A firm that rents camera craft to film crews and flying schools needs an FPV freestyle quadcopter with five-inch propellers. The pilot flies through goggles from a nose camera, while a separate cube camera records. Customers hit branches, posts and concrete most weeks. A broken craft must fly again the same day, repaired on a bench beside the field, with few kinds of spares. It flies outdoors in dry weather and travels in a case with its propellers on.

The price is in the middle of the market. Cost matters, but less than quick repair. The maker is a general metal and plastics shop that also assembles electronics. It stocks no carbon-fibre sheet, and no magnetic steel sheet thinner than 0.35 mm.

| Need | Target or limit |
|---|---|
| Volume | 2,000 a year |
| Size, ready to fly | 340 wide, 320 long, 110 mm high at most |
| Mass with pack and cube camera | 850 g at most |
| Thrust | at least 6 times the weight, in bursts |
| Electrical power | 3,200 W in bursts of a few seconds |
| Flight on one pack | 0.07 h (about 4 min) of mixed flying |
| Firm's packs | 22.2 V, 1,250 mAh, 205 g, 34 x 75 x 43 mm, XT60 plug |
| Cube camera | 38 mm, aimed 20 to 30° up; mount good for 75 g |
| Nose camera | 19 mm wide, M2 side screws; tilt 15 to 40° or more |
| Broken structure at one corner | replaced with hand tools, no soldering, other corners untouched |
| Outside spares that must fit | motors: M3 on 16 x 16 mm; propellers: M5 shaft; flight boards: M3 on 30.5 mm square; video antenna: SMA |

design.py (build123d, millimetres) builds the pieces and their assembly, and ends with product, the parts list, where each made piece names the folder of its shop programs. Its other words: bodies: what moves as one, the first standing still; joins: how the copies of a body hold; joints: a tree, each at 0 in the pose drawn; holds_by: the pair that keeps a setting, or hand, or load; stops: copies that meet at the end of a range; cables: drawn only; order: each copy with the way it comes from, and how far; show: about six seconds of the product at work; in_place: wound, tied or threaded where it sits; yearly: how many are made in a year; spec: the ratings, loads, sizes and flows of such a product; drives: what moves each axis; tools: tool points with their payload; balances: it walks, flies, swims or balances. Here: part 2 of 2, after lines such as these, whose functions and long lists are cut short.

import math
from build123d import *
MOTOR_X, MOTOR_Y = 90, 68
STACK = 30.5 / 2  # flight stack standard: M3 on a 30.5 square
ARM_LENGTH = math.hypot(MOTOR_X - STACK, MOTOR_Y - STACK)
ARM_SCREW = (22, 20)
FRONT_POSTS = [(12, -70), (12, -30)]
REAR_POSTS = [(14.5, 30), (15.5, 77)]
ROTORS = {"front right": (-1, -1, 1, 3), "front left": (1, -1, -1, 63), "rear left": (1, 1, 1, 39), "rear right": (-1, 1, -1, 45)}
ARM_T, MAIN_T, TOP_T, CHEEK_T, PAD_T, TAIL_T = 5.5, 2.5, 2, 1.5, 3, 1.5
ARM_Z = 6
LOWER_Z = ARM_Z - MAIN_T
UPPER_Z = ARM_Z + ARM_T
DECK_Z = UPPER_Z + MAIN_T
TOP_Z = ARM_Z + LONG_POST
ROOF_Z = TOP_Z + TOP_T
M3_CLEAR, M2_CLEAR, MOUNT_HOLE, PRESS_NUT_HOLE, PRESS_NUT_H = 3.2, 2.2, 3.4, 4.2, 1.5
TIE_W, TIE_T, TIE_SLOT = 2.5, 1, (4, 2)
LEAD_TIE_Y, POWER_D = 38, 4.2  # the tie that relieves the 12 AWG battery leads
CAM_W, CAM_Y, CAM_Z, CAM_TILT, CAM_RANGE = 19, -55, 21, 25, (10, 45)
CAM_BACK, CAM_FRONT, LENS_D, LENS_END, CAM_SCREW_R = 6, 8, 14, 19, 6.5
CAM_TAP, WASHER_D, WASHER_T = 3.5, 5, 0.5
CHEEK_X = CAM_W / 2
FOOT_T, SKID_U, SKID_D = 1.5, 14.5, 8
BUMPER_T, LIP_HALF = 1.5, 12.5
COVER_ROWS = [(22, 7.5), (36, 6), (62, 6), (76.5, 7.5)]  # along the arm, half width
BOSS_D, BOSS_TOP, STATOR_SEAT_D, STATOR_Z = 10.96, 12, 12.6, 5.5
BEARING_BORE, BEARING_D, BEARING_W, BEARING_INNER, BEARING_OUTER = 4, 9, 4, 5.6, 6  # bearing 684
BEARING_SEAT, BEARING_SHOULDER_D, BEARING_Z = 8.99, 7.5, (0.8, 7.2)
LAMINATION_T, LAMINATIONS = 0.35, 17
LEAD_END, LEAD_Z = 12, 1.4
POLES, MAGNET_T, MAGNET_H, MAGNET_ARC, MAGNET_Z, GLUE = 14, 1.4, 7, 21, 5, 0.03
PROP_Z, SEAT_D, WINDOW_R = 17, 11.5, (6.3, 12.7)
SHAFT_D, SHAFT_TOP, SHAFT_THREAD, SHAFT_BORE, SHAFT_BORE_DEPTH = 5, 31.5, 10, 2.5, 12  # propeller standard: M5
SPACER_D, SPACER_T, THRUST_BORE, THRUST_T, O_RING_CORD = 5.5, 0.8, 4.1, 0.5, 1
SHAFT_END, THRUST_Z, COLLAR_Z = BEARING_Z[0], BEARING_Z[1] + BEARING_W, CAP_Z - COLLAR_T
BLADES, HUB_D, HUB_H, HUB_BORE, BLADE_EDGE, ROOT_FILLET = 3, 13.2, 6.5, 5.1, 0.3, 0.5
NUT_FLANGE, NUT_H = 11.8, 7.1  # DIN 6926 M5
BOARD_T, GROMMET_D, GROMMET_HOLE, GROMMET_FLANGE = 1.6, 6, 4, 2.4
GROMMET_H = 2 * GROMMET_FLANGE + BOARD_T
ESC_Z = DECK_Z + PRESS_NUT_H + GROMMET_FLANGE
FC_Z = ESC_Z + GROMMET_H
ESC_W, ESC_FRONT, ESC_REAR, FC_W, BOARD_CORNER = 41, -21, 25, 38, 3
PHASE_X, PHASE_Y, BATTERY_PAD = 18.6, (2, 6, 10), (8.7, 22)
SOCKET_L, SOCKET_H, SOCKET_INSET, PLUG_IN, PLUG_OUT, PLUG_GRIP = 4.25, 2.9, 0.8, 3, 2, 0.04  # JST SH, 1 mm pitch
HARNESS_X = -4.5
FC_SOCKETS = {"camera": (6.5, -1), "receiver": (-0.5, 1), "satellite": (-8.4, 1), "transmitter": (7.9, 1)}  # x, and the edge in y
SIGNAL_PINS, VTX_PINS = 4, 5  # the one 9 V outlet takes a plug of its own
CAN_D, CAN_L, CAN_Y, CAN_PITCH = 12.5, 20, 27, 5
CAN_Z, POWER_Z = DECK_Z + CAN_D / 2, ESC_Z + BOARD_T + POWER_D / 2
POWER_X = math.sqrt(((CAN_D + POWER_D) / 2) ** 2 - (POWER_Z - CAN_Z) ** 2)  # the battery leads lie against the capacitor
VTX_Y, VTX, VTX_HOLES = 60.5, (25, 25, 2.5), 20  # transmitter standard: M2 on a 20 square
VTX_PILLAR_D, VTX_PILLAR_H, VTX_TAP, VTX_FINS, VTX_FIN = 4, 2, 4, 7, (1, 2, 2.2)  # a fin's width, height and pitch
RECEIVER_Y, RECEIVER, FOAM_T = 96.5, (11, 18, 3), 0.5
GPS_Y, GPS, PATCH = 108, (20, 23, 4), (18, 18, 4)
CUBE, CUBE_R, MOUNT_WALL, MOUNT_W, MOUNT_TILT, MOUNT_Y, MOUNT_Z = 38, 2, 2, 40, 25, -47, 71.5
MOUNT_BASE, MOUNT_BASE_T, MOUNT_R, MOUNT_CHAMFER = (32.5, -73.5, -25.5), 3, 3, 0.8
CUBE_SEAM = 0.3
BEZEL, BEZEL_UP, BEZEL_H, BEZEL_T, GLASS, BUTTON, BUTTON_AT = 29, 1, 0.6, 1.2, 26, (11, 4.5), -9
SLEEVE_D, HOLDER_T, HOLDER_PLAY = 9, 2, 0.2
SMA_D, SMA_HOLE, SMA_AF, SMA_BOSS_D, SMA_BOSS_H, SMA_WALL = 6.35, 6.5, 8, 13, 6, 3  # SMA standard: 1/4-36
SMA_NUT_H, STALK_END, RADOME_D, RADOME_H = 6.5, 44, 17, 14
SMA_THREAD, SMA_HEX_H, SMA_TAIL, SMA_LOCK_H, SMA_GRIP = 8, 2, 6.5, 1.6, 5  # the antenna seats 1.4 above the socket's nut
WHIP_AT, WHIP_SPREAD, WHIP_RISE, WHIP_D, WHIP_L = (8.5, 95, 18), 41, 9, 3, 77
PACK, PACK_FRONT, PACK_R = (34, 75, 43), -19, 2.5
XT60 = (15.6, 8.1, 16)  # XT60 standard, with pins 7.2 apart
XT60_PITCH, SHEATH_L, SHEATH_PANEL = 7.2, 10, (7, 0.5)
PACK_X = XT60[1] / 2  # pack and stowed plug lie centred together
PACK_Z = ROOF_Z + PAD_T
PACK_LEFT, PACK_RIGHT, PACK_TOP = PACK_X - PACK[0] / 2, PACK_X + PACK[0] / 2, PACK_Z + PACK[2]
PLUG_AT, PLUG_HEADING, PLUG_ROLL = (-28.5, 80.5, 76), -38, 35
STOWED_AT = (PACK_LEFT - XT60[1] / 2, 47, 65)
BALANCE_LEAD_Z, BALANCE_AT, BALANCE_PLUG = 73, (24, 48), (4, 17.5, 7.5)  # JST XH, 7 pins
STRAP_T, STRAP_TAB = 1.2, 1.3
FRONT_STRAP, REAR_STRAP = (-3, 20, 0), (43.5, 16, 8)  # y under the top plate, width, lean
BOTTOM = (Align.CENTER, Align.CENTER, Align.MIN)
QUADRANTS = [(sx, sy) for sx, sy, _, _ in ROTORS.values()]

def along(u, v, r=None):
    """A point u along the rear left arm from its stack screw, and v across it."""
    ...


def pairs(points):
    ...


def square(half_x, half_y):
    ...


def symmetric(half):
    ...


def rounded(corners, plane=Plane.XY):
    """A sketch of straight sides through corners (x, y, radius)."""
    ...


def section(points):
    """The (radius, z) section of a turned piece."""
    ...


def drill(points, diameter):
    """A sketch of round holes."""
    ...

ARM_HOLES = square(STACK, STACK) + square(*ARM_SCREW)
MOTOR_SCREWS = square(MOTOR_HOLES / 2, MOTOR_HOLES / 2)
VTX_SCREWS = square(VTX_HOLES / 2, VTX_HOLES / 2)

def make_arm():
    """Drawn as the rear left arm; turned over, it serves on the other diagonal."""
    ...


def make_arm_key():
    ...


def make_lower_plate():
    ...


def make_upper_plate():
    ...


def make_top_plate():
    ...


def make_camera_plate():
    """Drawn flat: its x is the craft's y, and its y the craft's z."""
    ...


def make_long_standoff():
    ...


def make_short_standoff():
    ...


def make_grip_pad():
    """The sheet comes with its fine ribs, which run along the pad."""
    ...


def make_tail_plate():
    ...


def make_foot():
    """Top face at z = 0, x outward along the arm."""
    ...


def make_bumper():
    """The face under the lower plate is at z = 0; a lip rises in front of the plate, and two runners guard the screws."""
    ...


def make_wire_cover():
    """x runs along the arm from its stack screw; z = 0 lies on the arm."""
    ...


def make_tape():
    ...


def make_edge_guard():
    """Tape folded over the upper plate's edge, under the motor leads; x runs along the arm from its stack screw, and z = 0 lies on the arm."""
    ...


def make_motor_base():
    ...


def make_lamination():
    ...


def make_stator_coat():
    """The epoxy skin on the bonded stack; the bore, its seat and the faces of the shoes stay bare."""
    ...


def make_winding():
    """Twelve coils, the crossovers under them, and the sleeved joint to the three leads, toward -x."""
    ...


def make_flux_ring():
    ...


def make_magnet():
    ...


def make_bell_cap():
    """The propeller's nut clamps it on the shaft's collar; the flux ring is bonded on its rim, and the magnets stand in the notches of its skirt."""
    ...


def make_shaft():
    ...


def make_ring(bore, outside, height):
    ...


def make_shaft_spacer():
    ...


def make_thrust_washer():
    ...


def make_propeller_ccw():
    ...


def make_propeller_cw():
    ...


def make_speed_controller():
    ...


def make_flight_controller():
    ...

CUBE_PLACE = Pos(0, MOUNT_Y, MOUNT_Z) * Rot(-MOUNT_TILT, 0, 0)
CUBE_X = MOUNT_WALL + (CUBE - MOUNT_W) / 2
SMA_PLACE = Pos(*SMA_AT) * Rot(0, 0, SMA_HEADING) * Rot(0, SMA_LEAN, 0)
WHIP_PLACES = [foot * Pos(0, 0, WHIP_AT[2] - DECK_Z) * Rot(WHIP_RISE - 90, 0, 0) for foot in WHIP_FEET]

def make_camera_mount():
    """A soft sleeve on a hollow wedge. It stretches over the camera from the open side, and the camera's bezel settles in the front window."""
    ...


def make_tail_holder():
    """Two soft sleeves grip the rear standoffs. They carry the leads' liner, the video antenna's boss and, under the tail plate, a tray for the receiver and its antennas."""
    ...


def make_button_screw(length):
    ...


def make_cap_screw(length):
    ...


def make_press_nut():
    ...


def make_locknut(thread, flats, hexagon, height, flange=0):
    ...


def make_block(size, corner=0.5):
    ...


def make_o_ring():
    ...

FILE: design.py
def make_transmitter():
    """A finned aluminium case on four tapped pillars; the flat margins beside the fins carry its solder pads."""
    fin_w, fin_h, fin_pitch = VTX_FIN
    with BuildPart() as case:
        extrude(drill(VTX_SCREWS, VTX_PILLAR_D), VTX_PILLAR_H)
        with BuildSketch(Plane.XY.offset(VTX_PILLAR_H)):
            RectangleRounded(*VTX[:2], 2.5)
        extrude(amount=VTX[2])
        with BuildSketch(Plane.XY.offset(VTX_PILLAR_H + VTX[2])):
            with GridLocations(fin_pitch, 0, VTX_FINS, 1):
                Rectangle(fin_w, VTX[1])
        extrude(amount=fin_h)
        extrude(drill(VTX_SCREWS, 2), VTX_TAP, mode=Mode.SUBTRACT)
    return case.part


def make_grommet():
    r, neck, top = GROMMET_D / 2, GROMMET_HOLE / 2, GROMMET_FLANGE + BOARD_T
    with BuildPart() as grommet:
        revolve(section([(1.5, 0), (r - 0.4, 0), (r, 0.4), (r, GROMMET_FLANGE), (neck, GROMMET_FLANGE), (neck, top), (r, top), (r, GROMMET_H - 0.4), (r - 0.4, GROMMET_H), (1.5, GROMMET_H)]), Axis.Z)
    return grommet.part


def make_socket(pins):
    """Its mouth is at y = 0 and faces -y."""
    with BuildPart() as socket:
        Box(pins + 2, SOCKET_L, SOCKET_H, align=(Align.CENTER, Align.MIN, Align.MIN))
        with Locations((0, 0, 0.5)):
            Box(pins + 0.8, PLUG_IN, SOCKET_H - 1, align=(Align.CENTER, Align.MIN, Align.MIN), mode=Mode.SUBTRACT)
    return socket.part


def make_plug(pins):
    with BuildPart() as plug:
        with Locations((0, 0, 0.5)):
            Box(pins + 0.8 + PLUG_GRIP, PLUG_IN, SOCKET_H - 1, align=(Align.CENTER, Align.MIN, Align.MIN))
        with Locations((0, 0, 0.1)):
            Box(pins + 2, PLUG_OUT, SOCKET_H - 0.2, align=(Align.CENTER, Align.MAX, Align.MIN))
    return plug.part


def make_capacitor():
    """It lies along y; z = 0 is the face that its leads are soldered on."""
    with BuildPart() as can:
        with BuildSketch(Plane.XZ):
            with Locations((0, CAN_Z - ESC_Z - BOARD_T)):
                Circle(CAN_D / 2)
        extrude(amount=-CAN_L)
        fillet(can.edges().filter_by(GeomType.CIRCLE), 0.6)
        with Locations(*[(side * CAN_PITCH / 2, 0, 0) for side in (-1, 1)]):
            Box(0.7, CAN_Y - BATTERY_PAD[1], 0.7, align=(Align.CENTER, Align.MAX, Align.MIN))
    return can.part


def make_flight_camera():
    """The pivot is its origin, and it looks along -y."""
    with BuildPart() as camera:
        with BuildSketch(Plane.XZ.offset(-CAM_BACK)):
            RectangleRounded(CAM_W, CAM_W, 1.5)
        extrude(amount=CAM_BACK + CAM_FRONT)
        revolve(rounded([(0, -CAM_FRONT, 0), (6, -CAM_FRONT, 0), (6, -13.5, 0), (LENS_D / 2, -13.5, 0), (LENS_D / 2, -LENS_END, 0.6), (5.3, -LENS_END, 0),
                         (4.8, 0.8 - LENS_END, 0), (0, -LENS_END, 0)]), Axis.Y)
        for side in (-1, 1):
            with BuildSketch(Plane.YZ.offset(side * CAM_W / 2)):
                with Locations(*CAM_SCREWS):
                    Circle(1)
            extrude(amount=-side * CAM_TAP, mode=Mode.SUBTRACT)
    return camera.part


GLASS_FACE = Plane.XZ.offset(CUBE / 2 + BEZEL_H)


def make_cube_camera():
    with BuildPart() as cube:
        Box(CUBE, CUBE, CUBE)
        fillet(cube.edges(), CUBE_R)
        with BuildSketch(Plane.XZ.offset(CUBE / 2)):
            with Locations((-CUBE_X, BEZEL_UP)):
                RectangleRounded(BEZEL, BEZEL, 4)
        extrude(amount=BEZEL_H, taper=30)
        with BuildSketch(GLASS_FACE):
            with Locations((-CUBE_X, BEZEL_UP)):
                RectangleRounded(GLASS, GLASS, 3)
        extrude(amount=-BEZEL_T, mode=Mode.SUBTRACT)
        with BuildSketch(Plane.XY.offset(CUBE / 2)):
            with Locations((-CUBE_X, -BUTTON_AT)):
                SlotOverall(*BUTTON)
        extrude(amount=-1, mode=Mode.SUBTRACT)
        with Locations((0, -BUTTON_AT, CUBE / 2)):
            Box(CUBE, CUBE_SEAM, 2 * CUBE_SEAM, mode=Mode.SUBTRACT)
        with BuildSketch(Plane.YZ.offset(-CUBE / 2)):
            with Locations((7, 6)):
                SlotOverall(8, 2.8)  # its charging socket
        extrude(amount=4, mode=Mode.SUBTRACT)
    return cube.part


def make_cube_glass():
    with BuildPart() as glass:
        with BuildSketch(GLASS_FACE):
            with Locations((-CUBE_X, BEZEL_UP)):
                RectangleRounded(GLASS, GLASS, 3)
        extrude(amount=-BEZEL_T)
        with BuildSketch(GLASS_FACE):
            with Locations((-CUBE_X, BEZEL_UP)):
                Circle(GLASS / 2 - 2)
        extrude(amount=-0.4, mode=Mode.SUBTRACT)
    return glass.part


def make_cube_button():
    with BuildPart() as button:
        with BuildSketch(Plane.XY.offset(CUBE / 2)):
            with Locations((-CUBE_X, -BUTTON_AT)):
                SlotOverall(*BUTTON)
        extrude(amount=-1)
    return button.part


def make_sma_socket():
    with BuildPart() as socket:
        with BuildSketch(Plane.XY.offset(-SMA_WALL)):
            RegularPolygon(SMA_AF / 2, 6, major_radius=False)
        extrude(amount=-SMA_HEX_H)
        revolve(section([(0, -SMA_TAIL), (1.2, -SMA_TAIL), (SMA_D / 2 - 0.6, -SMA_WALL - SMA_HEX_H), (SMA_D / 2, -SMA_WALL), (SMA_D / 2, SMA_THREAD), (0, SMA_THREAD)]), Axis.Z)
    return socket.part


def make_sma_nut(height, thread_depth):
    with BuildPart() as nut:
        with BuildSketch():
            RegularPolygon(SMA_AF / 2, 6, major_radius=False)
        extrude(amount=height)
        Cylinder(SMA_D / 2, thread_depth, align=BOTTOM, mode=Mode.SUBTRACT)
    return nut.part


def make_antenna_stalk():
    with BuildPart() as stalk:
        revolve(section([(0, SMA_NUT_H), (3.4, SMA_NUT_H), (3.4, 18), (3, 19), (3, 28), (2.2, 29.5), (2.2, STALK_END), (0, STALK_END)]), Axis.Z)
    return stalk.part


def make_antenna_cap():
    top = STALK_END + RADOME_H
    with BuildPart() as cap:
        revolve(rounded([(0, STALK_END, 0), (RADOME_D / 2, STALK_END, 1.5), (RADOME_D / 2, top - 1.5, 2.5), (3, top, 10), (0, top, 0)], Plane.XZ), Axis.Z)
    return cap.part


def make_receiver_antenna():
    with BuildPart() as whip:
        Cylinder(WHIP_D / 2, WHIP_L, align=BOTTOM)
        fillet(whip.edges().group_by(Axis.Z)[-1], 1)
    return whip.part


def xt60_outline(z, grow=0.0):
    w, t = XT60[0] / 2 + grow, XT60[1] / 2 + grow
    return rounded([(-w, -t + 2.4, 0.5), (-w + 2.4, -t, 0.5), (w, -t, 0.6), (w, t, 0.6), (-w + 2.4, t, 0.5), (-w, t - 2.4, 0.5)], Plane.XY.offset(z))


def make_xt60(male):
    """It mates toward +z; its sheath lies below z = 0. Plus is on the square side, toward +x."""
    with BuildPart() as plug:
        extrude(xt60_outline(0), XT60[2] if male else XT60[2] / 2)
        extrude(xt60_outline(XT60[2] / 2, -0.8 if male else -0.9), XT60[2] / 2, mode=Mode.SUBTRACT if male else Mode.ADD)
        with Locations(*[(side * XT60_PITCH / 2, 0, XT60[2] / 2) for side in (-1, 1)]):
            Cylinder(1.75, XT60[2] / 2 - male, align=BOTTOM, mode=Mode.ADD if male else Mode.SUBTRACT)
        if male:
            extrude(xt60_outline(0, 0.4), 1.5)
    return plug.part


def make_xt60_sheath():
    with BuildPart() as sheath:
        for z, shrink in ((0, 0), (-SHEATH_L / 2, 0), (-SHEATH_L, 1.1)):
            with BuildSketch(Plane.XY.offset(z)):
                RectangleRounded(XT60[0] - 2 * shrink, XT60[1] - 2 * shrink, 2)
        loft(ruled=True)
        with Locations(*[(0, side * XT60[1] / 2, -1) for side in (-1, 1)]):
            Box(SHEATH_PANEL[0], 2 * SHEATH_PANEL[1], SHEATH_L, align=(Align.CENTER, Align.CENTER, Align.MAX), mode=Mode.SUBTRACT)
    return sheath.part


def make_pack():
    with BuildPart() as pack:
        Box(*PACK, align=(Align.CENTER, Align.MIN, Align.MIN))
        fillet(pack.edges(), PACK_R)
        with Locations((-PACK[0] / 2, PACK_R, BALANCE_LEAD_Z - PACK_Z)):
            Box(7, 3, 5, align=(Align.CENTER, Align.MIN, Align.CENTER))  # where the balance lead leaves the sleeve
    return pack.part


def make_strap(width, lean, plate, bulge):
    """A loop under the top plate and over the pack; y = 0 is its middle under the plate."""
    def loop(t):
        corners = [(-plate - t, TOP_Z - t, t), (plate + t, TOP_Z - t, t), (PACK_RIGHT + t, PACK_Z - t / 2, 2 + t), (PACK_RIGHT + t, PACK_TOP + t, PACK_R + t),
                   (PACK_LEFT - 1 - t / 2, PACK_TOP + t, PACK_R + t), (bulge - t, BALANCE_LEAD_Z + 1 + t / 2, 3 + t), (min(bulge, -plate) - t, PACK_Z + 14, 20 + t)]
        return rounded(corners, Plane.XZ)

    tab = PACK_TOP + STRAP_T + STRAP_TAB
    slant = Pos(0, 0, TOP_Z) * Rot(lean, 0, 0)
    top_y = -(PACK_TOP + STRAP_T - TOP_Z) * math.tan(math.radians(lean))
    with BuildPart() as strap:
        extrude(loop(STRAP_T), width, both=True)
        with BuildSketch(Plane.XY.offset(PACK_TOP + STRAP_T / 2)):
            with Locations((PACK_X + 6, top_y)):
                SlotOverall(PACK[0] + 6, width - 0.4)
            with Locations((PACK_RIGHT - PACK_R, 0)):
                Rectangle(20, 3 * width, align=(Align.MIN, Align.CENTER), mode=Mode.SUBTRACT)
        extrude(amount=tab - PACK_TOP - STRAP_T / 2)  # the rounded end that closes on the hooks
        side = PACK_RIGHT + STRAP_T + STRAP_TAB
        extrude(rounded([(PACK_RIGHT - PACK_R, tab, 0), (side, tab, PACK_R + STRAP_T + STRAP_TAB - 0.2), (side, PACK_Z + 16, 0.6), (PACK_RIGHT - PACK_R, PACK_Z + 16, 0)], Plane.XZ), width, both=True)
        extrude(loop(0), width, both=True, mode=Mode.SUBTRACT)
        with Locations(slant):
            Box(80, width, 200, mode=Mode.INTERSECT)
        with Locations(slant * Pos(PACK_RIGHT + STRAP_T / 2, 0, 16)):
            Box(2.4, width + 4, 8, align=(Align.MIN, Align.CENTER, Align.CENTER))  # buckle
    return strap.part


def make_cable_tie():
    def loop(t):
        return rounded(symmetric([(GPS[1] / 2 + t, -TAIL_T - t, t), (GPS[1] / 2 + t, GPS[2] + 0.4 * t, t), (PATCH[1] / 2 + 0.6 * t, GPS[2] + PATCH[2] + t, t)]), Plane.YZ)

    with BuildPart() as tie:
        extrude(loop(TIE_T), TIE_W / 2, both=True)
        with Locations((0, GPS[1] / 2 + 1, GPS[2] + 2)):
            Box(4.5, 4, 4)
        extrude(loop(0), TIE_W, both=True, mode=Mode.SUBTRACT)
    return tie.part


def make_lead_tie():
    """Through the upper plate, and over both battery leads and the capacitor between them."""
    slope = math.asin((CAN_D - POWER_D) / (CAN_D + POWER_D)) - math.atan2(POWER_Z - CAN_Z, POWER_X)

    def loop(t):
        side, ridge = POWER_X + POWER_D / 2 + t, CAN_Z + (CAN_D / 2 + t) / math.cos(slope)
        return rounded(symmetric([(side, UPPER_Z - t, t), (side, ridge - side * math.tan(slope), POWER_D / 2 + t), (0, ridge, CAN_D / 2 + t)]), Plane.XZ)

    with BuildPart() as tie:
        extrude(loop(TIE_T), TIE_W / 2, both=True)
        with Locations((POWER_X + POWER_D / 2 + 2, 0, DECK_Z + 3)):
            Box(4, 4.5, 4)
        extrude(loop(0), TIE_W, both=True, mode=Mode.SUBTRACT)
    return tie.part


# ---------------------------------------------------------------- Places

OVER = Rot(180, 0, 0)
CAM_SCREWS = [(0, 0), (CAM_SCREW_R * math.sin(math.radians(CAM_TILT)), -CAM_SCREW_R * math.cos(math.radians(CAM_TILT)))]
CAM_PLACE = Pos(0, CAM_Y, CAM_Z) * Rot(-CAM_TILT, 0, 0)
HEADINGS = [math.degrees(math.atan2(sy * (MOTOR_Y - STACK), sx * (MOTOR_X - STACK))) for sx, sy in QUADRANTS]
ARMS = [Pos(0, 0, ARM_Z if sx == sy else UPPER_Z) * Rot(180 * (sy < 0), 180 * (sx < 0), 0) for sx, sy in QUADRANTS]
BEAMS = [Pos(sx * STACK, sy * STACK, UPPER_Z) * Rot(0, 0, heading) for (sx, sy), heading in zip(QUADRANTS, HEADINGS)]
MOTORS = [beam * Pos(ARM_LENGTH, 0, 0) for beam in BEAMS]
BELLS = [Pos(sx * MOTOR_X, sy * MOTOR_Y, UPPER_Z) * Rot(0, 0, angle) for sx, sy, _, angle in ROTORS.values()]
HARNESS = [Pos(HARNESS_X, ESC_FRONT + SOCKET_INSET, ESC_Z + BOARD_T), Pos(HARNESS_X, SOCKET_INSET - FC_W / 2, FC_Z + BOARD_T)]
SIGNALS = {name: Pos(x, edge * (FC_W / 2 - SOCKET_INSET), FC_Z + BOARD_T) * Rot(0, 0, 90 + 90 * edge) for name, (x, edge) in FC_SOCKETS.items()}
PLUG_PLACE = Pos(*PLUG_AT) * Rot(0, 0, PLUG_HEADING) * Rot(90, 0, 0) * Rot(0, 0, PLUG_ROLL)
STOWED_PLACE = Pos(*STOWED_AT) * Rot(90, 0, 0) * Rot(0, 0, 90)
ANTENNA_PLACE = SMA_PLACE * Pos(0, 0, SMA_THREAD - SMA_GRIP)
CAM_SEATS = [CAM_PLACE * Pos(side * (CHEEK_X + CHEEK_T), y, z) * Rot(0, side * 90, 0) for side in (-1, 1) for y, z in CAM_SCREWS]
VTX_TOP = DECK_Z + VTX_PILLAR_H + VTX[2]
RECEIVER_Z = DECK_Z + HOLDER_T + FOAM_T
GPS_Z = ROOF_Z + TAIL_T

if __name__ == "__main__":
    screw8, screw10, screw12, screw30 = (make_button_screw(length) for length in (8, 10, 12, 30))
    shaft_screw, camera_screw, transmitter_screw = (make_cap_screw(length) for length in (4, 5, 6))
    washer, thrust_washer, o_ring, coat = make_ring(M2_CLEAR, WASHER_D, WASHER_T), make_thrust_washer(), make_o_ring(), make_stator_coat()
    arm, cheek, long_post, short_post = make_arm(), make_camera_plate(), make_long_standoff(), make_short_standoff()
    foot, cover, tape, edge_guard, press_nut = make_foot(), make_wire_cover(), make_tape(), make_edge_guard(), make_press_nut()
    base, lamination, winding, flux_ring, magnet = make_motor_base(), make_lamination(), make_winding(), make_flux_ring(), make_magnet()
    bell_cap, shaft, spacer, ccw, cw = make_bell_cap(), make_shaft(), make_shaft_spacer(), make_propeller_ccw(), make_propeller_cw()
    inner_ring, outer_ring = make_ring(BEARING_BORE, BEARING_INNER, BEARING_W), make_ring(BEARING_OUTER, BEARING_D, BEARING_W)
    propeller_nut, stack_nut, grommet = make_locknut(5, 8, 4.7, NUT_H, NUT_FLANGE), make_locknut(3, 5.5, 2.4, 4), make_grommet()
    socket8, plug8, socket4, plug4, whip, sheath = make_socket(8), make_plug(8), make_socket(SIGNAL_PINS), make_plug(SIGNAL_PINS), make_receiver_antenna(), make_xt60_sheath()
    assembly = Compound(children=[
        Pos(0, 0, LOWER_Z) * make_lower_plate(),  # Lower plate-1
        Pos(0, 0, UPPER_Z) * make_upper_plate(),  # Upper plate-1
        Pos(0, 0, TOP_Z) * make_top_plate(),  # Top plate-1
        Pos(0, 0, ARM_Z) * make_arm_key(),  # Arm key-1
        *[place * arm for place in ARMS],  # Arm
        *[Pos(x, y, DECK_Z) * press_nut for x, y in ARM_HOLES],  # Press nut
        *[Pos(x, y, LOWER_Z) * OVER * screw30 for x, y in square(STACK, STACK)],  # Stack screw
        *[Pos(x, y, LOWER_Z) * OVER * screw12 for x, y in square(*ARM_SCREW)],  # Arm screw
        *[Pos(x, y, ARM_Z) * long_post for x, y in pairs(FRONT_POSTS)],  # Long standoff
        *[Pos(x, y, DECK_Z) * short_post for x, y in pairs(REAR_POSTS)],  # Short standoff
        *[Pos(x, y, UPPER_Z) * OVER * screw8 for x, y in pairs(REAR_POSTS)],  # Plate screw
        *[Pos(x, y, LOWER_Z) * OVER * screw8 for x, y in pairs(FRONT_POSTS[1:])],  # Plate screw
        *[Pos(x, y, ROOF_Z) * screw8 for x, y in pairs(REAR_POSTS[:1])],  # Plate screw
        *[Pos(x, y, LOWER_Z - BUMPER_T) * OVER * screw10 for x, y in pairs(FRONT_POSTS[:1])],  # Fitting screw
        *[Pos(x, y, ROOF_Z + MOUNT_BASE_T) * screw10 for x, y in pairs(FRONT_POSTS)],  # Fitting screw
        *[Pos(x, y, GPS_Z) * screw10 for x, y in pairs(REAR_POSTS[1:])],  # Fitting screw
        Pos(0, 0, LOWER_Z) * make_bumper(),  # Bumper-1
        *[motor * Pos(0, 0, -ARM_T) * foot for motor in MOTORS],  # Foot
        *[beam * cover for beam in BEAMS],  # Wire cover
        *[beam * tape for beam in BEAMS],  # Tape
        *[beam * edge_guard for beam in BEAMS],  # Edge guard
        *[motor * Pos(u, v, -ARM_T - FOOT_T) * OVER * screw10 for motor in MOTORS for u, v in MOTOR_SCREWS],  # Motor screw
        *[motor * base for motor in MOTORS],  # Motor base
        *[motor * Pos(0, 0, STATOR_Z + k * LAMINATION_T) * lamination for motor in MOTORS for k in range(LAMINATIONS)],  # Stator lamination
        *[motor * Pos(0, 0, STATOR_Z) * coat for motor in MOTORS],  # Stator coat
        *[motor * winding for motor in MOTORS],  # Motor winding
        *[motor * Pos(0, 0, z) * outer_ring for motor in MOTORS for z in BEARING_Z],  # Bearing outer ring
        *[motor * Pos(0, 0, z) * inner_ring for motor in MOTORS for z in BEARING_Z],  # Bearing inner ring
        *[bell * Pos(0, 0, THRUST_Z) * thrust_washer for bell in BELLS],  # Thrust washer
        *[bell * Pos(0, 0, (THRUST_Z + THRUST_T + COLLAR_Z) / 2) * o_ring for bell in BELLS],  # Preload ring
        *[bell * shaft for bell in BELLS],  # Shaft
        *[bell * bell_cap for bell in BELLS],  # Bell cap
        *[bell * flux_ring for bell in BELLS],  # Flux ring
        *[bell * Pos(0, 0, MAGNET_Z) * Rot(0, 0, k * 360 / POLES - MAGNET_ARC / 2) * magnet for bell in BELLS for k in range(POLES)],  # Magnet
        *[bell * Pos(0, 0, BEARING_Z[0] - SPACER_T) * spacer for bell in BELLS],  # Shaft spacer
        *[bell * Pos(0, 0, BEARING_Z[0] - SPACER_T) * OVER * shaft_screw for bell in BELLS],  # Shaft screw
        BELLS[0] * Pos(0, 0, PROP_Z) * ccw,  # Front right propeller-1
        BELLS[1] * Pos(0, 0, PROP_Z) * cw,  # Front left propeller-1
        BELLS[2] * Pos(0, 0, PROP_Z) * ccw,  # Rear left propeller-1
        BELLS[3] * Pos(0, 0, PROP_Z) * cw,  # Rear right propeller-1
        *[bell * Pos(0, 0, PROP_Z + HUB_H) * propeller_nut for bell in BELLS],  # Propeller nut
        Pos(0, 0, ESC_Z) * make_speed_controller(),  # Speed controller-1
        Pos(0, 0, FC_Z) * make_flight_controller(),  # Flight controller-1
        *[Pos(x, y, z - GROMMET_FLANGE) * grommet for z in (ESC_Z, FC_Z) for x, y in square(STACK, STACK)],  # Grommet
        *[Pos(x, y, FC_Z - GROMMET_FLANGE + GROMMET_H) * stack_nut for x, y in square(STACK, STACK)],  # Stack nut
        Pos(0, CAN_Y, ESC_Z + BOARD_T) * make_capacitor(),  # Capacitor-1
        Pos(0, LEAD_TIE_Y, 0) * make_lead_tie(),  # Lead tie-1
        *[place * socket8 for place in HARNESS],  # Harness socket
        *[place * plug8 for place in HARNESS],  # Harness plug
        *[SIGNALS[name] * socket4 for name in ("camera", "receiver", "satellite")],  # Signal socket
        *[SIGNALS[name] * plug4 for name in ("camera", "receiver", "satellite")],  # Signal plug
        SIGNALS["transmitter"] * make_socket(VTX_PINS),  # Transmitter socket-1
        SIGNALS["transmitter"] * make_plug(VTX_PINS),  # Transmitter plug-1
        Pos(0, VTX_Y, DECK_Z) * make_transmitter(),  # Video transmitter-1
        *[Pos(x, VTX_Y + y, UPPER_Z) * OVER * transmitter_screw for x, y in VTX_SCREWS],  # Transmitter screw
        Pos(0, RECEIVER_Y, RECEIVER_Z - FOAM_T) * make_block((*RECEIVER[:2], FOAM_T)),  # Receiver tape-1
        Pos(0, RECEIVER_Y, RECEIVER_Z) * make_block(RECEIVER, 1),  # Receiver-1
        *[Pos(x, 0, 0) * Plane.YZ.location * cheek for x in (-CHEEK_X - CHEEK_T, CHEEK_X)],  # Camera plate
        CAM_PLACE * make_flight_camera(),  # Flight camera-1
        *[seat * washer for seat in CAM_SEATS],  # Camera washer
        *[seat * Pos(0, 0, WASHER_T) * camera_screw for seat in CAM_SEATS],  # Camera screw
        make_tail_holder(),  # Tail holder-1
        SMA_PLACE * make_sma_socket(),  # Antenna socket-1
        SMA_PLACE * make_sma_nut(SMA_LOCK_H, SMA_LOCK_H),  # Antenna socket nut-1
        ANTENNA_PLACE * make_sma_nut(SMA_NUT_H, SMA_GRIP),  # Video antenna nut-1
        ANTENNA_PLACE * make_antenna_stalk(),  # Video antenna stalk-1
        ANTENNA_PLACE * make_antenna_cap(),  # Video antenna cap-1
        *[place * whip for place in WHIP_PLACES],  # Receiver antenna
        Pos(0, 0, ROOF_Z) * make_tail_plate(),  # Tail plate-1
        Pos(0, GPS_Y, GPS_Z) * make_block(GPS, 1.5),  # Satellite module-1
        Pos(0, GPS_Y, GPS_Z + GPS[2]) * make_block(PATCH, 2),  # Satellite patch-1
        Pos(0, GPS_Y, GPS_Z) * make_cable_tie(),  # Cable tie-1
        make_camera_mount(),  # Camera mount-1
        CUBE_PLACE * Pos(CUBE_X, 0, 0) * make_cube_camera(),  # Action camera-1
        CUBE_PLACE * Pos(CUBE_X, 0, 0) * make_cube_glass(),  # Action camera glass-1
        CUBE_PLACE * Pos(CUBE_X, 0, 0) * make_cube_button(),  # Action camera button-1
        Pos(0, 0, ROOF_Z) * make_grip_pad(),  # Grip pad-1
        Pos(PACK_X, PACK_FRONT, PACK_Z) * make_pack(),  # Battery-1
        Pos(0, FRONT_STRAP[0], 0) * make_strap(*FRONT_STRAP[1:], 19.5, PACK_LEFT - 4),  # Front strap-1
        Pos(0, REAR_STRAP[0], 0) * make_strap(*REAR_STRAP[1:], 17, PACK_LEFT - XT60[1]),  # Rear strap-1
        STOWED_PLACE * make_xt60(False),  # Battery plug-1
        PLUG_PLACE * make_xt60(True),  # Power plug-1
        STOWED_PLACE * sheath,  # Battery plug sheath-1
        PLUG_PLACE * sheath,  # Power plug sheath-1
        Pos(PACK_LEFT - BALANCE_PLUG[0] / 2, *BALANCE_AT) * make_block(BALANCE_PLUG),  # Balance plug-1
    ])


# ---------------------------------------------------------------- Wiring

def lead(d, finish, points, first, last, end="frame", straight=1):
    """A cable from the frame through points; it runs along first at so many of them, and arrives along last."""
    points = [Vector(p) for p in points]
    bends = [(b - a).normalized() + (c - b).normalized() for a, b, c in zip(points, points[1:], points[2:])]
    ways = [*[Vector(first)] * straight, *bends[straight - 1:], Vector(last)]
    bodies = ["frame"] * (len(points) - 1) + [end]
    return {"d": d, "finish": finish, "through": [[body, list(p), list(way.normalized())] for body, p, way in zip(bodies, points, ways)]}


def spot(place, x, y, z):
    return (place * Pos(x, y, z)).position


def toward(place, x, y, z):
    return spot(place, x, y, z) - place.position


RED, BLACK, YELLOW, WHITE = "#c4342b rubber", "black rubber", "yellow plastic", "white plastic"
PHASE_D, PACK_LEAD_D, SIGNAL_D, COAX_D = 1.7, 3.5, 0.8, 1.4  # 20, 14 and 28 AWG, and 1.37 micro coax
PHASE_TURNS = [(28, 9.5, 19), (27, 14, 19.5), (26, 17, 19)]
POWER_WAY = [(7.6, 50, 24.2), (4.2, 60, 24.6), (2.4, 69, 26.1), (2.2, 76.2, 31.3), (2.2, 80.2, 38)]
ESC_TOP, PIN_Z = ESC_Z + BOARD_T, SOCKET_H / 2


def phase_lead(sx, sy, k):
    """From the winding, under the wire cover and round the press nut to its pad."""
    v, z, pad = (k - 1) * (PHASE_D + 0.15), UPPER_Z + LEAD_Z + 0.2, ESC_TOP + PHASE_D / 2
    points = [*((*along(u, v), z) for u in (ARM_LENGTH - LEAD_END, COVER_ROWS[1][0], COVER_ROWS[0][0])), PHASE_TURNS[k], (PHASE_X, PHASE_Y[k], pad)]
    inward = Vector(*along(-1, 0)) - Vector(*along(0, 0))
    cable = lead(PHASE_D, BLACK, points, inward, (-1, -0.5, 0), straight=3)
    for _, point, way in cable["through"]:
        point[:2], way[:2] = (sx * point[0], sy * point[1]), (sx * way[0], sy * way[1])
    return cable


def power_lead(side, finish, rise):
    """From its pad through the tie, over the transmitter's fins, and up through the liner beside the other lead."""
    points = [*((side * x, y, POWER_Z) for x, y in (BATTERY_PAD, (POWER_X, LEAD_TIE_Y))), *((side * x, y, z) for x, y, z in POWER_WAY), *rise,
              spot(PLUG_PLACE, side * XT60_PITCH / 2, 0, -SHEATH_L)]
    return lead(POWER_D, finish, points, (0, 1, 0), toward(PLUG_PLACE, 0, 0, 1), straight=2)


def pins(place, count):
    return [spot(place, k - (count - 1) / 2, -PLUG_OUT, PIN_Z) for k in range(count)]

def ribbon(name, way_points, last, end="frame", finishes=(RED, BLACK, YELLOW, WHITE)):
    """Wires side by side, from a socket of the flight controller to a module."""
    place = SIGNALS[name]
    return [lead(SIGNAL_D, finish, [pin, *(Vector(p) + Vector(pin.X - place.position.X, 0, 0) for p in way_points)], toward(place, 0, -1, 0), last, end)
            for pin, finish in zip(pins(place, len(finishes)), finishes)]


def under_leads(x):
    """Over the capacitor, then down between the battery leads and on under them."""
    return [(x, 42, 28), (x, 48, 27), (x, 52.5, 22.6), (x, 57, 21.7), (x, 72, 21.7)]


# Rails. Pack: 22.2 V (25.2 full), 1,250 mAh, 180 A in bursts, through the XT60 and two 12 AWG leads to the speed controller and its capacitor.
#   Such a pack has no fuse and no protection board: the flight controller reads its voltage and current, warns the pilot, and cuts long bursts back to the plug's 60 A.
#   Each board has a 26 V suppressor on this rail; the converters bear 36 V, the MOSFETs 40 V and the current amplifier 110 V.
# Speed controller: 10 V 0.2 A for its gate drivers and 3.3 V 0.08 A for its processors. Each motor has one bridge of six 1.8 milliohm MOSFETs, 45 A peak,
#   and three 20 AWG leads. There is no brake or encoder: the bridge brakes, and reads the rotor's place from back-EMF.
# Harness, eight wires: pack voltage 1 A, ground, current signal, telemetry and four motor signals, to the flight controller.
# Flight controller: 9 V 0.6 A to the transmitter, five wires; 5 V 0.6 A to flight camera, receiver and satellite module, four wires each; 3.3 V 0.2 A on board.
#   Pack and USB each feed the 5 V rail through a diode. It holds the transmitter at 25 mW until the craft is armed and has air flowing over the fins.
# Coax: transmitter to antenna socket, and receiver to its two antennas. The action camera runs on its own cell.
cables = [
    *[phase_lead(sx, sy, k) for sx, sy in QUADRANTS for k in range(3)],
    power_lead(1, RED, [(6.5, 88, 55.5), (-3, 94.5, 73)]),
    power_lead(-1, BLACK, [(0, 90, 52), (-10.5, 98.5, 68)]),
    *[lead(SIGNAL_D, finish, [b, (a.X, a.Y, b.Z), (a.X, a.Y - GROMMET_H / 2, (a.Z + b.Z) / 2), a], (0, -1, 0), (0, 1, 0), straight=2)
      for a, b, finish in zip(*(pins(place, 8) for place in HARNESS), (RED, BLACK, YELLOW, WHITE, WHITE, WHITE, WHITE, WHITE))],
    *ribbon("camera", [(5, -30, 26), (2, -38, 14), spot(CAM_PLACE, 0, CAM_BACK, 2)], toward(CAM_PLACE, 0, -1, 0), "flight camera"),
    *ribbon("receiver", [*under_leads(2), (0, RECEIVER_Y - RECEIVER[1] / 2, RECEIVER_Z + RECEIVER[2] / 2)], (0, 1, 0)),
    *ribbon("transmitter", [(8.4, 32, 28), (9.8, 48, 28.4), (10.5, 57, 25), (10, 64, VTX_TOP + SIGNAL_D / 2)], (0, 1, -0.3), finishes=(RED, BLACK, YELLOW, BLACK, WHITE)),
    *ribbon("satellite", [(-6.5, 30, 27.8), *under_leads(-2), (-1, 79, 26), (0, 82.4, 32), (0, 83.6, 38), (-2, 88, 40.5), (-5.5, GPS_Y - GPS[1] / 2, GPS_Z + GPS[2] / 2)], (0, 1, 0)),
    lead(COAX_D, BLACK, [(8, VTX_Y + VTX[1] / 2, VTX_TOP - VTX[2] / 2), (8.2, 80, 19.7), (13.5, 87, 20.2), spot(SMA_PLACE, 0, 0, -SMA_TAIL)], (0, 1, 0), toward(SMA_PLACE, 0, 0, 1)),
    *[lead(1, BLACK, [spot(place, 0, 0, (RECEIVER[0] / 2 - WHIP_AT[0]) / math.sin(math.radians(WHIP_SPREAD))), place.position], toward(place, 0, 0, 1), toward(place, 0, 0, 1))
      for place in WHIP_PLACES],
    *[lead(PACK_LEAD_D, finish, [(STOWED_AT[0] + 24, PACK_FRONT + PACK[1], z - 18), (STOWED_AT[0] + 12, STOWED_AT[1] + SHEATH_L + 8, z - 9), (STOWED_AT[0], STOWED_AT[1] + SHEATH_L, z)],
           (-0.7, 1, 0.5), (-0.7, -1, 0.5))
      for z, finish in ((STOWED_AT[2] + XT60_PITCH / 2, RED), (STOWED_AT[2] - XT60_PITCH / 2, BLACK))],
    # The balance lead's seven wires are drawn as one bundle
    lead(3, "#e0502c rubber", [(PACK_LEFT - 2, PACK_FRONT + PACK_R + 3, BALANCE_LEAD_Z), (PACK_LEFT - 2, 8, BALANCE_LEAD_Z), (PACK_LEFT - 2, BALANCE_AT[0], BALANCE_AT[1] + BALANCE_PLUG[2])], (0, 1, 0), (0, 0, -1), straight=2),
]


# ---------------------------------------------------------------- Product

def copies(name, first, last=None):
    return [f"{name}-{k}" for k in range(first, (last or first) + 1)]


def share(name, each, motor):
    """The copies of a piece that belong to one motor."""
    return copies(name, each * motor + 1, each * (motor + 1))


def put(names, way=(0, 0, 1), travel=40):
    return {"put": [names] if isinstance(names, str) else names, "from": list(way), "travel": travel}


def made(folder, material, finish, **more):
    return {"folder": folder, "material": material, "finish": finish, **more}


def bought(name, finish, material, grams, **more):
    return {"bought": name, "finish": finish, "material": material, "grams": grams, **more}


def thread(d, pitch, start, end, male=False):
    return {"male": male, "d": d, "pitch": pitch, "from": list(start), "to": list(end)}


def propeller(motor):
    return f"{list(ROTORS)[motor].capitalize()} propeller-1"


def rotor_copies(m):
    return [*(f"{name}-{m + 1}" for name in ("Shaft", "Bell cap", "Flux ring", "Thrust washer", "Preload ring", "Shaft spacer", "Shaft screw", "Propeller nut")), propeller(m),
            *share("Magnet", POLES, m), *share("Bearing inner ring", 2, m)]


def motor_joins(m):
    n, sheets = m + 1, share("Stator lamination", LAMINATIONS, m)
    return [*([ring, f"Motor base-{n}", "press"] for ring in share("Bearing outer ring", 2, m)), *([sheet, f"Motor base-{n}", "glue"] for sheet in sheets),
            *([lower, upper, "glue"] for lower, upper in zip(sheets, sheets[1:])), [f"Stator coat-{n}", sheets[-1], "glue"],
            [f"Motor winding-{n}", f"Stator coat-{n}", "tie"], *([pole, f"Flux ring-{n}", "glue"] for pole in share("Magnet", POLES, m)),
            [f"Bell cap-{n}", f"Flux ring-{n}", "glue"], [f"Shaft-{n}", f"Bell cap-{n}", "press"],
            [f"Shaft screw-{n}", f"Shaft-{n}", "glue"], *([screw, f"Motor base-{n}", "glue"] for screw in share("Motor screw", 4, m)),  # threadlocker
            [f"Tape-{n}", f"Arm-{n}", "glue"], [f"Tape-{n}", f"Wire cover-{n}", "glue"]]


def motor_steps(m):
    """Both bearings are pressed into the bare base. The bonded bell is balanced with putty inside its rim before it goes in"""
    n, outer, inner = m + 1, share("Bearing outer ring", 2, m), share("Bearing inner ring", 2, m)
    first, *sheets = share("Stator lamination", LAMINATIONS, m)
    return [{"group": f"stator {n}", "steps": [{"put": [first]}, *(put(sheet, travel=5) for sheet in sheets),
                                               {"put": [f"Stator coat-{n}"], "in_place": "poured"}, {"put": [f"Motor winding-{n}"], "in_place": "wound"}]},
            {"group": f"rotor {n}", "steps": [{"put": [f"Flux ring-{n}"]}, put(f"Bell cap-{n}", travel=10), put(share("Magnet", POLES, m), DOWN, 12), put(f"Shaft-{n}", DOWN, 32),
                                              put(f"Preload ring-{n}", DOWN, 14), put(f"Thrust washer-{n}", DOWN, 14)]},
            {"group": f"motor {n}", "steps": [{"put": [f"Motor base-{n}"]}, put([outer[0], inner[0]], DOWN, 10), put([outer[1], inner[1]], travel=10), put(f"@stator {n}", travel=15),
                                              put(f"@rotor {n}", travel=20), put(f"Shaft spacer-{n}", DOWN, 5), put(f"Shaft screw-{n}", DOWN, 10)]},
            put(f"@motor {n}"), put(f"Foot-{n}", DOWN, 10), put(share("Motor screw", 4, m), DOWN, 16)]


def arm_steps(m):
    """The first arm is screwed between the plates while it is held; each other slides in against the key, and gets its two screws at once."""
    screws = [put(f"Arm screw-{m + 1}", DOWN, 16), put(f"Stack screw-{m + 1}", DOWN, 34)]
    return [put(f"Arm-{m + 1}", toward(BEAMS[m], 1, 0, 0), 45), *screws] if m else [put("Arm-1"), put("@deck"), *screws]


DOWN, MOTOR_NUMBERS = (0, 0, -1), range(len(ROTORS))
FRAME_THREADS = [*zip(copies("Stack screw", 1, 4) + copies("Arm screw", 1, 4), copies("Press nut", 1, 8)),
                 *zip(copies("Plate screw", 1, 4) + copies("Plate screw", 7, 8) + copies("Fitting screw", 7, 8), 2 * copies("Short standoff", 1, 4)),
                 *zip(copies("Fitting screw", 1, 2) + copies("Plate screw", 5, 6) + copies("Fitting screw", 3, 6), 2 * copies("Long standoff", 1, 4)),
                 *((screw, "Video transmitter-1") for screw in copies("Transmitter screw", 1, 4))]
FC_SOCKET_COPIES = ["Harness socket-2", *copies("Signal socket", 1, 3), "Transmitter socket-1"]
CARBON = "carbon fibre"
TAIL_ALLOY = "aluminium 7075-T6"
MOUNT_PLASTIC = "TPU"  # 95 Shore A
CARBON_BLACK, NYLON_BLACK, MOUNT_RED, PINK, GREEN = "#1d1e20 plastic", "#232528 plastic", "#c8182a plastic", "#e8708f plastic", "#5cc24f plastic"
BLACK_STEEL = "blackened steel"
CUBE_NAME, ANTENNA_NAME, GPS_NAME = "action camera, 38 mm cube, with its own cell", "video antenna 5.8 GHz RHCP with SMA plug", "satellite receiver module 5 V 50 mA with patch antenna, sleeved"
PACK_NAME, XT60_NAME = "LiPo pack 6S 22.2 V 1250 mAh 150C with XT60 and balance leads", "XT60H plug, 60 A, with sheath"

product = {
    "name": "Five-inch",
    "yearly": 2000,
    "pieces": {
        "Lower plate": made("lower_plate", CARBON, CARBON_BLACK),
        "Upper plate": made("upper_plate", CARBON, CARBON_BLACK),
        "Top plate": made("top_plate", CARBON, CARBON_BLACK),
        "Arm": made("arm", CARBON, CARBON_BLACK),
        "Arm key": made("arm_key", CARBON, CARBON_BLACK),
        "Camera plate": made("camera_plate", CARBON, CARBON_BLACK),
        "Long standoff": made("long_standoff", "aluminium 6061-T6", "black anodised aluminium"),
        "Short standoff": made("short_standoff", "aluminium 6061-T6", "black anodised aluminium"),
        "Bumper": made("bumper", "PA6", NYLON_BLACK),
        "Foot": made("foot", "PA6", NYLON_BLACK),
        "Wire cover": made("wire_cover", "PA6", NYLON_BLACK),
        "Grip pad": made("grip_pad", "rubber", "black rubber"),
        "Tail plate": made("tail_plate", TAIL_ALLOY, "aluminium"),
        "Tail holder": made("tail_holder", MOUNT_PLASTIC, MOUNT_RED),
        "Camera mount": made("camera_mount", MOUNT_PLASTIC, MOUNT_RED),
        "Motor base": made("motor_base", "aluminium 7075-T6", "dark grey anodised aluminium"),
        "Stator lamination": made("stator_lamination", "electrical steel M270-35A", "steel"),
        "Flux ring": made("flux_ring", "mild steel S235", "nickel"),
        "Bell cap": made("bell_cap", "aluminium 7075-T6", "#3f9fdc anodised aluminium"),
        "Shaft": made("shaft", "alloy steel 42CrMo4", "nickel",
                      threads=[thread(SHAFT_D, 0.8, (0, 0, SHAFT_TOP), (0, 0, SHAFT_TOP - SHAFT_THREAD), True)]),
        "Shaft spacer": made("shaft_spacer", "brass C360", "brass"),
        "Thrust washer": made("thrust_washer", "brass C360", "brass"),
        "Front right propeller": made("propeller_ccw", "PC", PINK),
        "Front left propeller": made("propeller_cw", "PC", PINK),
        "Rear left propeller": made("propeller_ccw", "PC", GREEN),
        "Rear right propeller": made("propeller_cw", "PC", GREEN),
        "Speed controller": made("speed_controller", "FR4", "black plastic"),
        "Flight controller": made("flight_controller", "FR4", "black plastic"),
        "Press nut": {"bought": "CLINCH M3"},
        "Stack screw": {"bought": "ISO7380 M3x30", "finish": BLACK_STEEL},
        "Arm screw": {"bought": "ISO7380 M3x12", "finish": BLACK_STEEL},
        "Plate screw": {"bought": "ISO7380 M3x8", "finish": BLACK_STEEL},
        "Fitting screw": {"bought": "ISO7380 M3x10", "finish": BLACK_STEEL},
        "Motor screw": {"bought": "ISO7380 M3x10", "finish": BLACK_STEEL},
        "Shaft screw": {"bought": "ISO4762 M2x4"},
        "Camera screw": {"bought": "ISO4762 M2x5"},
        "Transmitter screw": {"bought": "ISO4762 M2x6"},
        "Preload ring": {"bought": "ORING 4x1"},
        "Camera washer": {"bought": "DIN137 M2"},
        "Stack nut": {"bought": "ISO10511 M3"},
        "Propeller nut": bought("flanged locknut DIN 6926 M5", "#6d6a66 steel", "steel", 2, threads=[thread(SHAFT_D, 0.8, (0, 0, 0), (0, 0, NUT_H))]),
        "Bearing outer ring": {"bought": "BEARING 684"},
        "Bearing inner ring": {"bought": "BEARING 684"},
        "Motor winding": bought("enamelled copper wire 0.5 mm, wound as a three-phase motor winding, 1850 rpm/V, 22.2 V, 40 A peak", "copper", "copper", 5.5),
        "Stator coat": bought("insulating epoxy resin, class H", "#2f6b45 plastic", "epoxy", 0.25),
        "Magnet": bought("arc magnet NdFeB N52SH 7 x 4.6 x 1.4", "nickel", "neodymium", 0.34),  # north and south face inward in turn
        "Tape": bought("PVC insulating tape 20 mm", "#1f55c8 plastic", "PVC", 0.3, flexible=True),
        "Edge guard": bought("PVC insulating tape 20 mm", "black plastic", "PVC", 0.05, flexible=True),
        "Grommet": bought("silicone stack grommet M3", "#8fb4d9 rubber", "silicone", 0.12),
        "Capacitor": bought("electrolytic capacitor 1000 uF 35 V low ESR, 12.5 x 20", "black plastic", "aluminium", 3.8),
        "Harness socket": bought("JST SH socket SM08B-SRSS-TB", WHITE, "PA6", 0.15),
        "Harness plug": bought("JST SH plug SHR-08V-S, keyed", WHITE, "PA6", 0.1),
        "Signal socket": bought("JST SH socket SM04B-SRSS-TB", WHITE, "PA6", 0.1),
        "Signal plug": bought("JST SH plug SHR-04V-S, keyed", WHITE, "PA6", 0.06),
        "Transmitter socket": bought("JST SH socket SM05B-SRSS-TB", WHITE, "PA6", 0.11),
        "Transmitter plug": bought("JST SH plug SHR-05V-S, keyed", WHITE, "PA6", 0.07),
        "Video transmitter": bought("video transmitter module 5.8 GHz 25 to 400 mW, 9 V 0.4 A, in a finned aluminium case, 20 x 20 mounting", "black anodised aluminium", "aluminium", 5.5,
                                    threads=[thread(2, 0.4, (x, y, 0), (x, y, VTX_TAP)) for x, y in VTX_SCREWS]),
        "Receiver tape": bought("double-sided foam tape 11 x 18 x 0.5", "grey plastic", "foam", 0.1),
        "Receiver": bought("radio receiver module 2.4 GHz, 5 V 0.1 A, sleeved", "black plastic", "FR4", 1.5),
        "Flight camera": bought("FPV micro camera 19 mm, 5 V 0.2 A, with brass inserts", "black plastic", "ABS", 7,
                                threads=[thread(2, 0.4, (side * CHEEK_X, y, z), (side * (CHEEK_X - CAM_TAP), y, z)) for side in (-1, 1) for y, z in CAM_SCREWS]),
        "Antenna socket": bought("SMA bulkhead socket on a pigtail", "gold", "brass", 2.5, threads=[thread(SMA_D, 25.4 / 36, (0, 0, SMA_THREAD), (0, 0, -SMA_WALL), True)]),
        "Antenna socket nut": bought("SMA bulkhead nut 1/4-36", "gold", "brass", 0.3, threads=[thread(SMA_D, 25.4 / 36, (0, 0, 0), (0, 0, SMA_LOCK_H))]),
        "Video antenna nut": bought(ANTENNA_NAME, "gold", "brass", 2.2, threads=[thread(SMA_D, 25.4 / 36, (0, 0, 0), (0, 0, SMA_GRIP))]),
        "Video antenna stalk": bought(ANTENNA_NAME, "black plastic", "PVC", 2.5),
        "Video antenna cap": bought(ANTENNA_NAME, "#1f5fb4 plastic", "PC", 3),
        "Receiver antenna": bought("receiver antenna 2.4 GHz, sleeved and stiffened", "#2b2725 plastic", "PVC", 0.9),
        "Satellite module": bought(GPS_NAME, "black plastic", "FR4", 2.5),
        "Satellite patch": bought(GPS_NAME, "#e9e2cf plastic", "ceramic", 4.5),
        "Cable tie": bought("cable tie 2.5 x 100", "black plastic", "PA6", 0.3, flexible=True),
        "Lead tie": bought("cable tie 2.5 x 100", "black plastic", "PA6", 0.3, flexible=True),
        "Action camera": bought(CUBE_NAME, "#f47a20 plastic", "ABS", 54),
        "Action camera glass": bought(CUBE_NAME, "#17191b plastic", "glass", 1.8),
        "Action camera button": bought(CUBE_NAME, "#6b6d70 plastic", "ABS", 0.2),
        "Battery": bought(PACK_NAME, "#3a3e46 plastic", "lithium polymer", 200),
        "Battery plug": bought(PACK_NAME, "#e2b024 plastic", "PA6", 3.3),
        "Battery plug sheath": bought(PACK_NAME, "#5b6068 plastic", "PA6", 0.7),
        "Balance plug": bought(PACK_NAME, WHITE, "PA6", 0.6),
        "Power plug": bought(XT60_NAME, "#e2b024 plastic", "PA6", 3.5),
        "Power plug sheath": bought(XT60_NAME, "#5b6068 plastic", "PA6", 0.7),
        "Front strap": bought("hook-and-loop battery strap 20 x 230 with buckle", "#1b1c1e fabric", "fabric", 6, flexible=True),
        "Rear strap": bought("hook-and-loop battery strap 16 x 230 with buckle", "#1b1c1e fabric", "fabric", 5, flexible=True),
    },
    "bodies": {"frame": ["Lower plate-1"], **{f"{name} rotor": rotor_copies(m) for m, name in enumerate(ROTORS)},
               "flight camera": ["Flight camera-1", *copies("Camera screw", 1, 4), *copies("Camera washer", 1, 4)]},
    "joins": [
        *([nut, "Upper plate-1", "press"] for nut in copies("Press nut", 1, 8)),
        *([guard, "Upper plate-1", "glue"] for guard in copies("Edge guard", 1, 4)),
        *([screw, post, "glue"] for screw, post in FRAME_THREADS),  # threadlocker
        *(join for m in MOTOR_NUMBERS for join in motor_joins(m)),
        *([f"Grommet-{k}", "Speed controller-1" if k <= 4 else "Flight controller-1", "snap"] for k in range(1, 9)),  # squeezed through their holes
        ["Capacitor-1", "Speed controller-1", "solder"], ["Harness socket-1", "Speed controller-1", "solder"],
        *([socket, "Flight controller-1", "solder"] for socket in FC_SOCKET_COPIES),
        *([f"{kind} plug-{k}", f"{kind} socket-{k}", "press"] for kind, count in (("Harness", 2), ("Signal", 3), ("Transmitter", 1)) for k in range(1, count + 1)),  # a friction lock
        ["Receiver tape-1", "Tail holder-1", "glue"], ["Receiver-1", "Receiver tape-1", "glue"],
        *([held, "Tail holder-1", "press"] for held in (*copies("Receiver antenna", 1, 2), *copies("Short standoff", 3, 4))),
        ["Cable tie-1", "Tail plate-1", "tie"], ["Cable tie-1", "Satellite module-1", "tie"], ["Lead tie-1", "Upper plate-1", "tie"], ["Lead tie-1", "Capacitor-1", "tie"],
        ["Action camera glass-1", "Action camera-1", "glue"], ["Action camera button-1", "Action camera-1", "snap"],  # as the camera is sold
        ["Action camera-1", "Camera mount-1", "press"], ["Grip pad-1", "Top plate-1", "glue"],
        *([strap, held, "tie"] for strap in ("Front strap-1", "Rear strap-1") for held in ("Battery-1", "Top plate-1")),  # closed by hook and loop
    ],
    "joints": [
        *({"name": name, "type": "hinge", "on": "frame", "moves": f"{name} rotor", "at": [sx * MOTOR_X, sy * MOTOR_Y, UPPER_Z + BEARING_Z[1]], "axis": [0, 0, sense]}
          for name, (sx, sy, sense, _) in ROTORS.items()),
        {"name": "camera tilt", "type": "hinge", "on": "frame", "moves": "flight camera", "at": [0, CAM_Y, CAM_Z], "axis": [-1, 0, 0],
         "range": [end - CAM_TILT for end in CAM_RANGE], "holds_by": ["Camera washer-4", "Camera plate-2"]},  # the four screws are loosened to set it, then drawn tight
    ],
    "stops": [{"joint": "camera tilt", "at": end - CAM_TILT, "between": ["Camera screw-4", "Camera plate-2"]} for end in CAM_RANGE],
    # 1,850 rpm/V is 5.2 N mm an ampere: 0.2 N m at 40 A. At 30,000 rpm the propeller takes 0.145 N m and lifts 14 N.
    "drives": [{"joint": name, "by": [f"Motor winding-{m + 1}", f"Flux ring-{m + 1}"], "rated": 0.12, "peak": 0.2, "speed": 30000 * 6, "brake": False} for m, name in enumerate(ROTORS)],
    "tools": [{"on": "Camera mount-1", "at": [0, MOUNT_Y, MOUNT_Z], "payload_kg": 0.075}],
    "balances": True,
    "cables": cables,
    "order": [
        {"group": "deck", "steps": [{"put": ["Upper plate-1"]}, put(copies("Press nut", 1, 8), travel=10), put(copies("Edge guard", 1, 4), travel=10), put(copies("Short standoff", 1, 4)), put(copies("Plate screw", 1, 4), DOWN, 12)]},
        {"put": ["Lower plate-1"]}, put("Arm key-1"), *(step for m in MOTOR_NUMBERS for step in arm_steps(m)),
        put(copies("Long standoff", 1, 4)), put(copies("Plate screw", 5, 6), DOWN, 12), put("Bumper-1", DOWN, 10), put(copies("Fitting screw", 1, 2), DOWN, 14),
        *(step for m in MOTOR_NUMBERS for step in motor_steps(m)),
        {"group": "power board", "steps": [{"put": ["Speed controller-1"]}, put("Harness socket-1", travel=10), put("Capacitor-1", travel=15), put(copies("Grommet", 1, 4), travel=10)]},
        put("Video transmitter-1"), put(copies("Transmitter screw", 1, 4), DOWN, 10),
        put("@power board"), {"put": ["Lead tie-1"], "in_place": "tied"},
        put(copies("Wire cover", 1, 4)), {"put": copies("Tape", 1, 4), "in_place": "wound"},
        {"group": "control board", "steps": [{"put": ["Flight controller-1"]}, put(FC_SOCKET_COPIES, travel=10), put(copies("Grommet", 5, 8), travel=10)]},
        put("@control board"), put(copies("Stack nut", 1, 4), travel=12),
        put([*copies("Harness plug", 1, 2), "Signal plug-1"], (0, -1, 0), 4), put([*copies("Signal plug", 2, 3), "Transmitter plug-1"], (0, 1, 0), 4),
        {"group": "aerials", "steps": [{"put": ["Tail holder-1"]}, put("Antenna socket-1", toward(SMA_PLACE, 0, 0, -1), 35), put("Antenna socket nut-1", toward(SMA_PLACE, 0, 0, 1), 10),
                                       *(put(f"Receiver antenna-{k + 1}", toward(place, 0, 0, 1), 15) for k, place in enumerate(WHIP_PLACES)),
                                       put("Receiver tape-1", travel=25), put("Receiver-1", travel=25)]},
        put("@aerials"),
        # The battery leads are drawn up through the liner before their plug is soldered on.
        {"group": "power plug", "steps": [{"put": ["Power plug-1", "Power plug sheath-1"]}]}, put("@power plug"),
        {"group": "nose", "steps": [{"put": ["Flight camera-1"]}, put("Camera plate-1", (-1, 0, 0), 10), put("Camera plate-2", (1, 0, 0), 10),
                                    *(put(copies(name, first, first + 1), (side, 0, 0), 10) for first, side in ((1, -1), (3, 1)) for name in ("Camera washer", "Camera screw"))]},
        put("@nose"), put("Top plate-1"), put(copies("Plate screw", 7, 8), travel=12),
        put("Camera mount-1"),
        # These four screws are laid in from front and rear, and driven with the soft sleeve bent aside, or with an angled key.
        {"put": copies("Fitting screw", 3, 4), "path": [[0, 0, 10.5], [0, -20, 0]]}, {"put": copies("Fitting screw", 5, 6), "path": [[0, 0, 10.5], [0, 20, 0]]},
        {"group": "tail", "steps": [{"put": ["Tail plate-1"]}, put(["Satellite module-1", "Satellite patch-1"]), {"put": ["Cable tie-1"], "in_place": "tied"}]},
        {"put": ["@tail"], "path": [[0, 0, 8], [0, 40, 0]]}, put(copies("Fitting screw", 7, 8), travel=14),
        put(["Video antenna nut-1", "Video antenna stalk-1", "Video antenna cap-1"], toward(SMA_PLACE, 0, 0, 1), 15),
        put("Grip pad-1"), put(["Battery-1", "Battery plug-1", "Battery plug sheath-1", "Balance plug-1"], travel=70),
        {"put": ["Front strap-1", "Rear strap-1"], "in_place": "threaded"},
        put(["Action camera-1", "Action camera glass-1", "Action camera button-1"], (1, 0, 0), 45),
        put([propeller(m) for m in MOTOR_NUMBERS], travel=20), put(copies("Propeller nut", 1, 4), travel=12),
    ],
    "show": [
        {"move": {"camera tilt": 20}, "seconds": 0.6}, {"move": {"camera tilt": -10}, "seconds": 0.6},
        *({"move": dict(zip(ROTORS, turns)), "seconds": 1.2, "steady": True}
          for turns in ((720, 720, 720, 720), (1800, 2520, 2520, 1800), (3960, 3600, 4680, 2880), (6480, 6120, 7200, 5400))),
    ],
    "spec": {"grams": 770, "volts": 22.2, "watts": 3200, "run_hours": 0.07,
             "loads": [{"on": f"Motor base-{m + 1}", "newtons": 14, "way": [0, 0, 1]} for m in MOTOR_NUMBERS]},
}
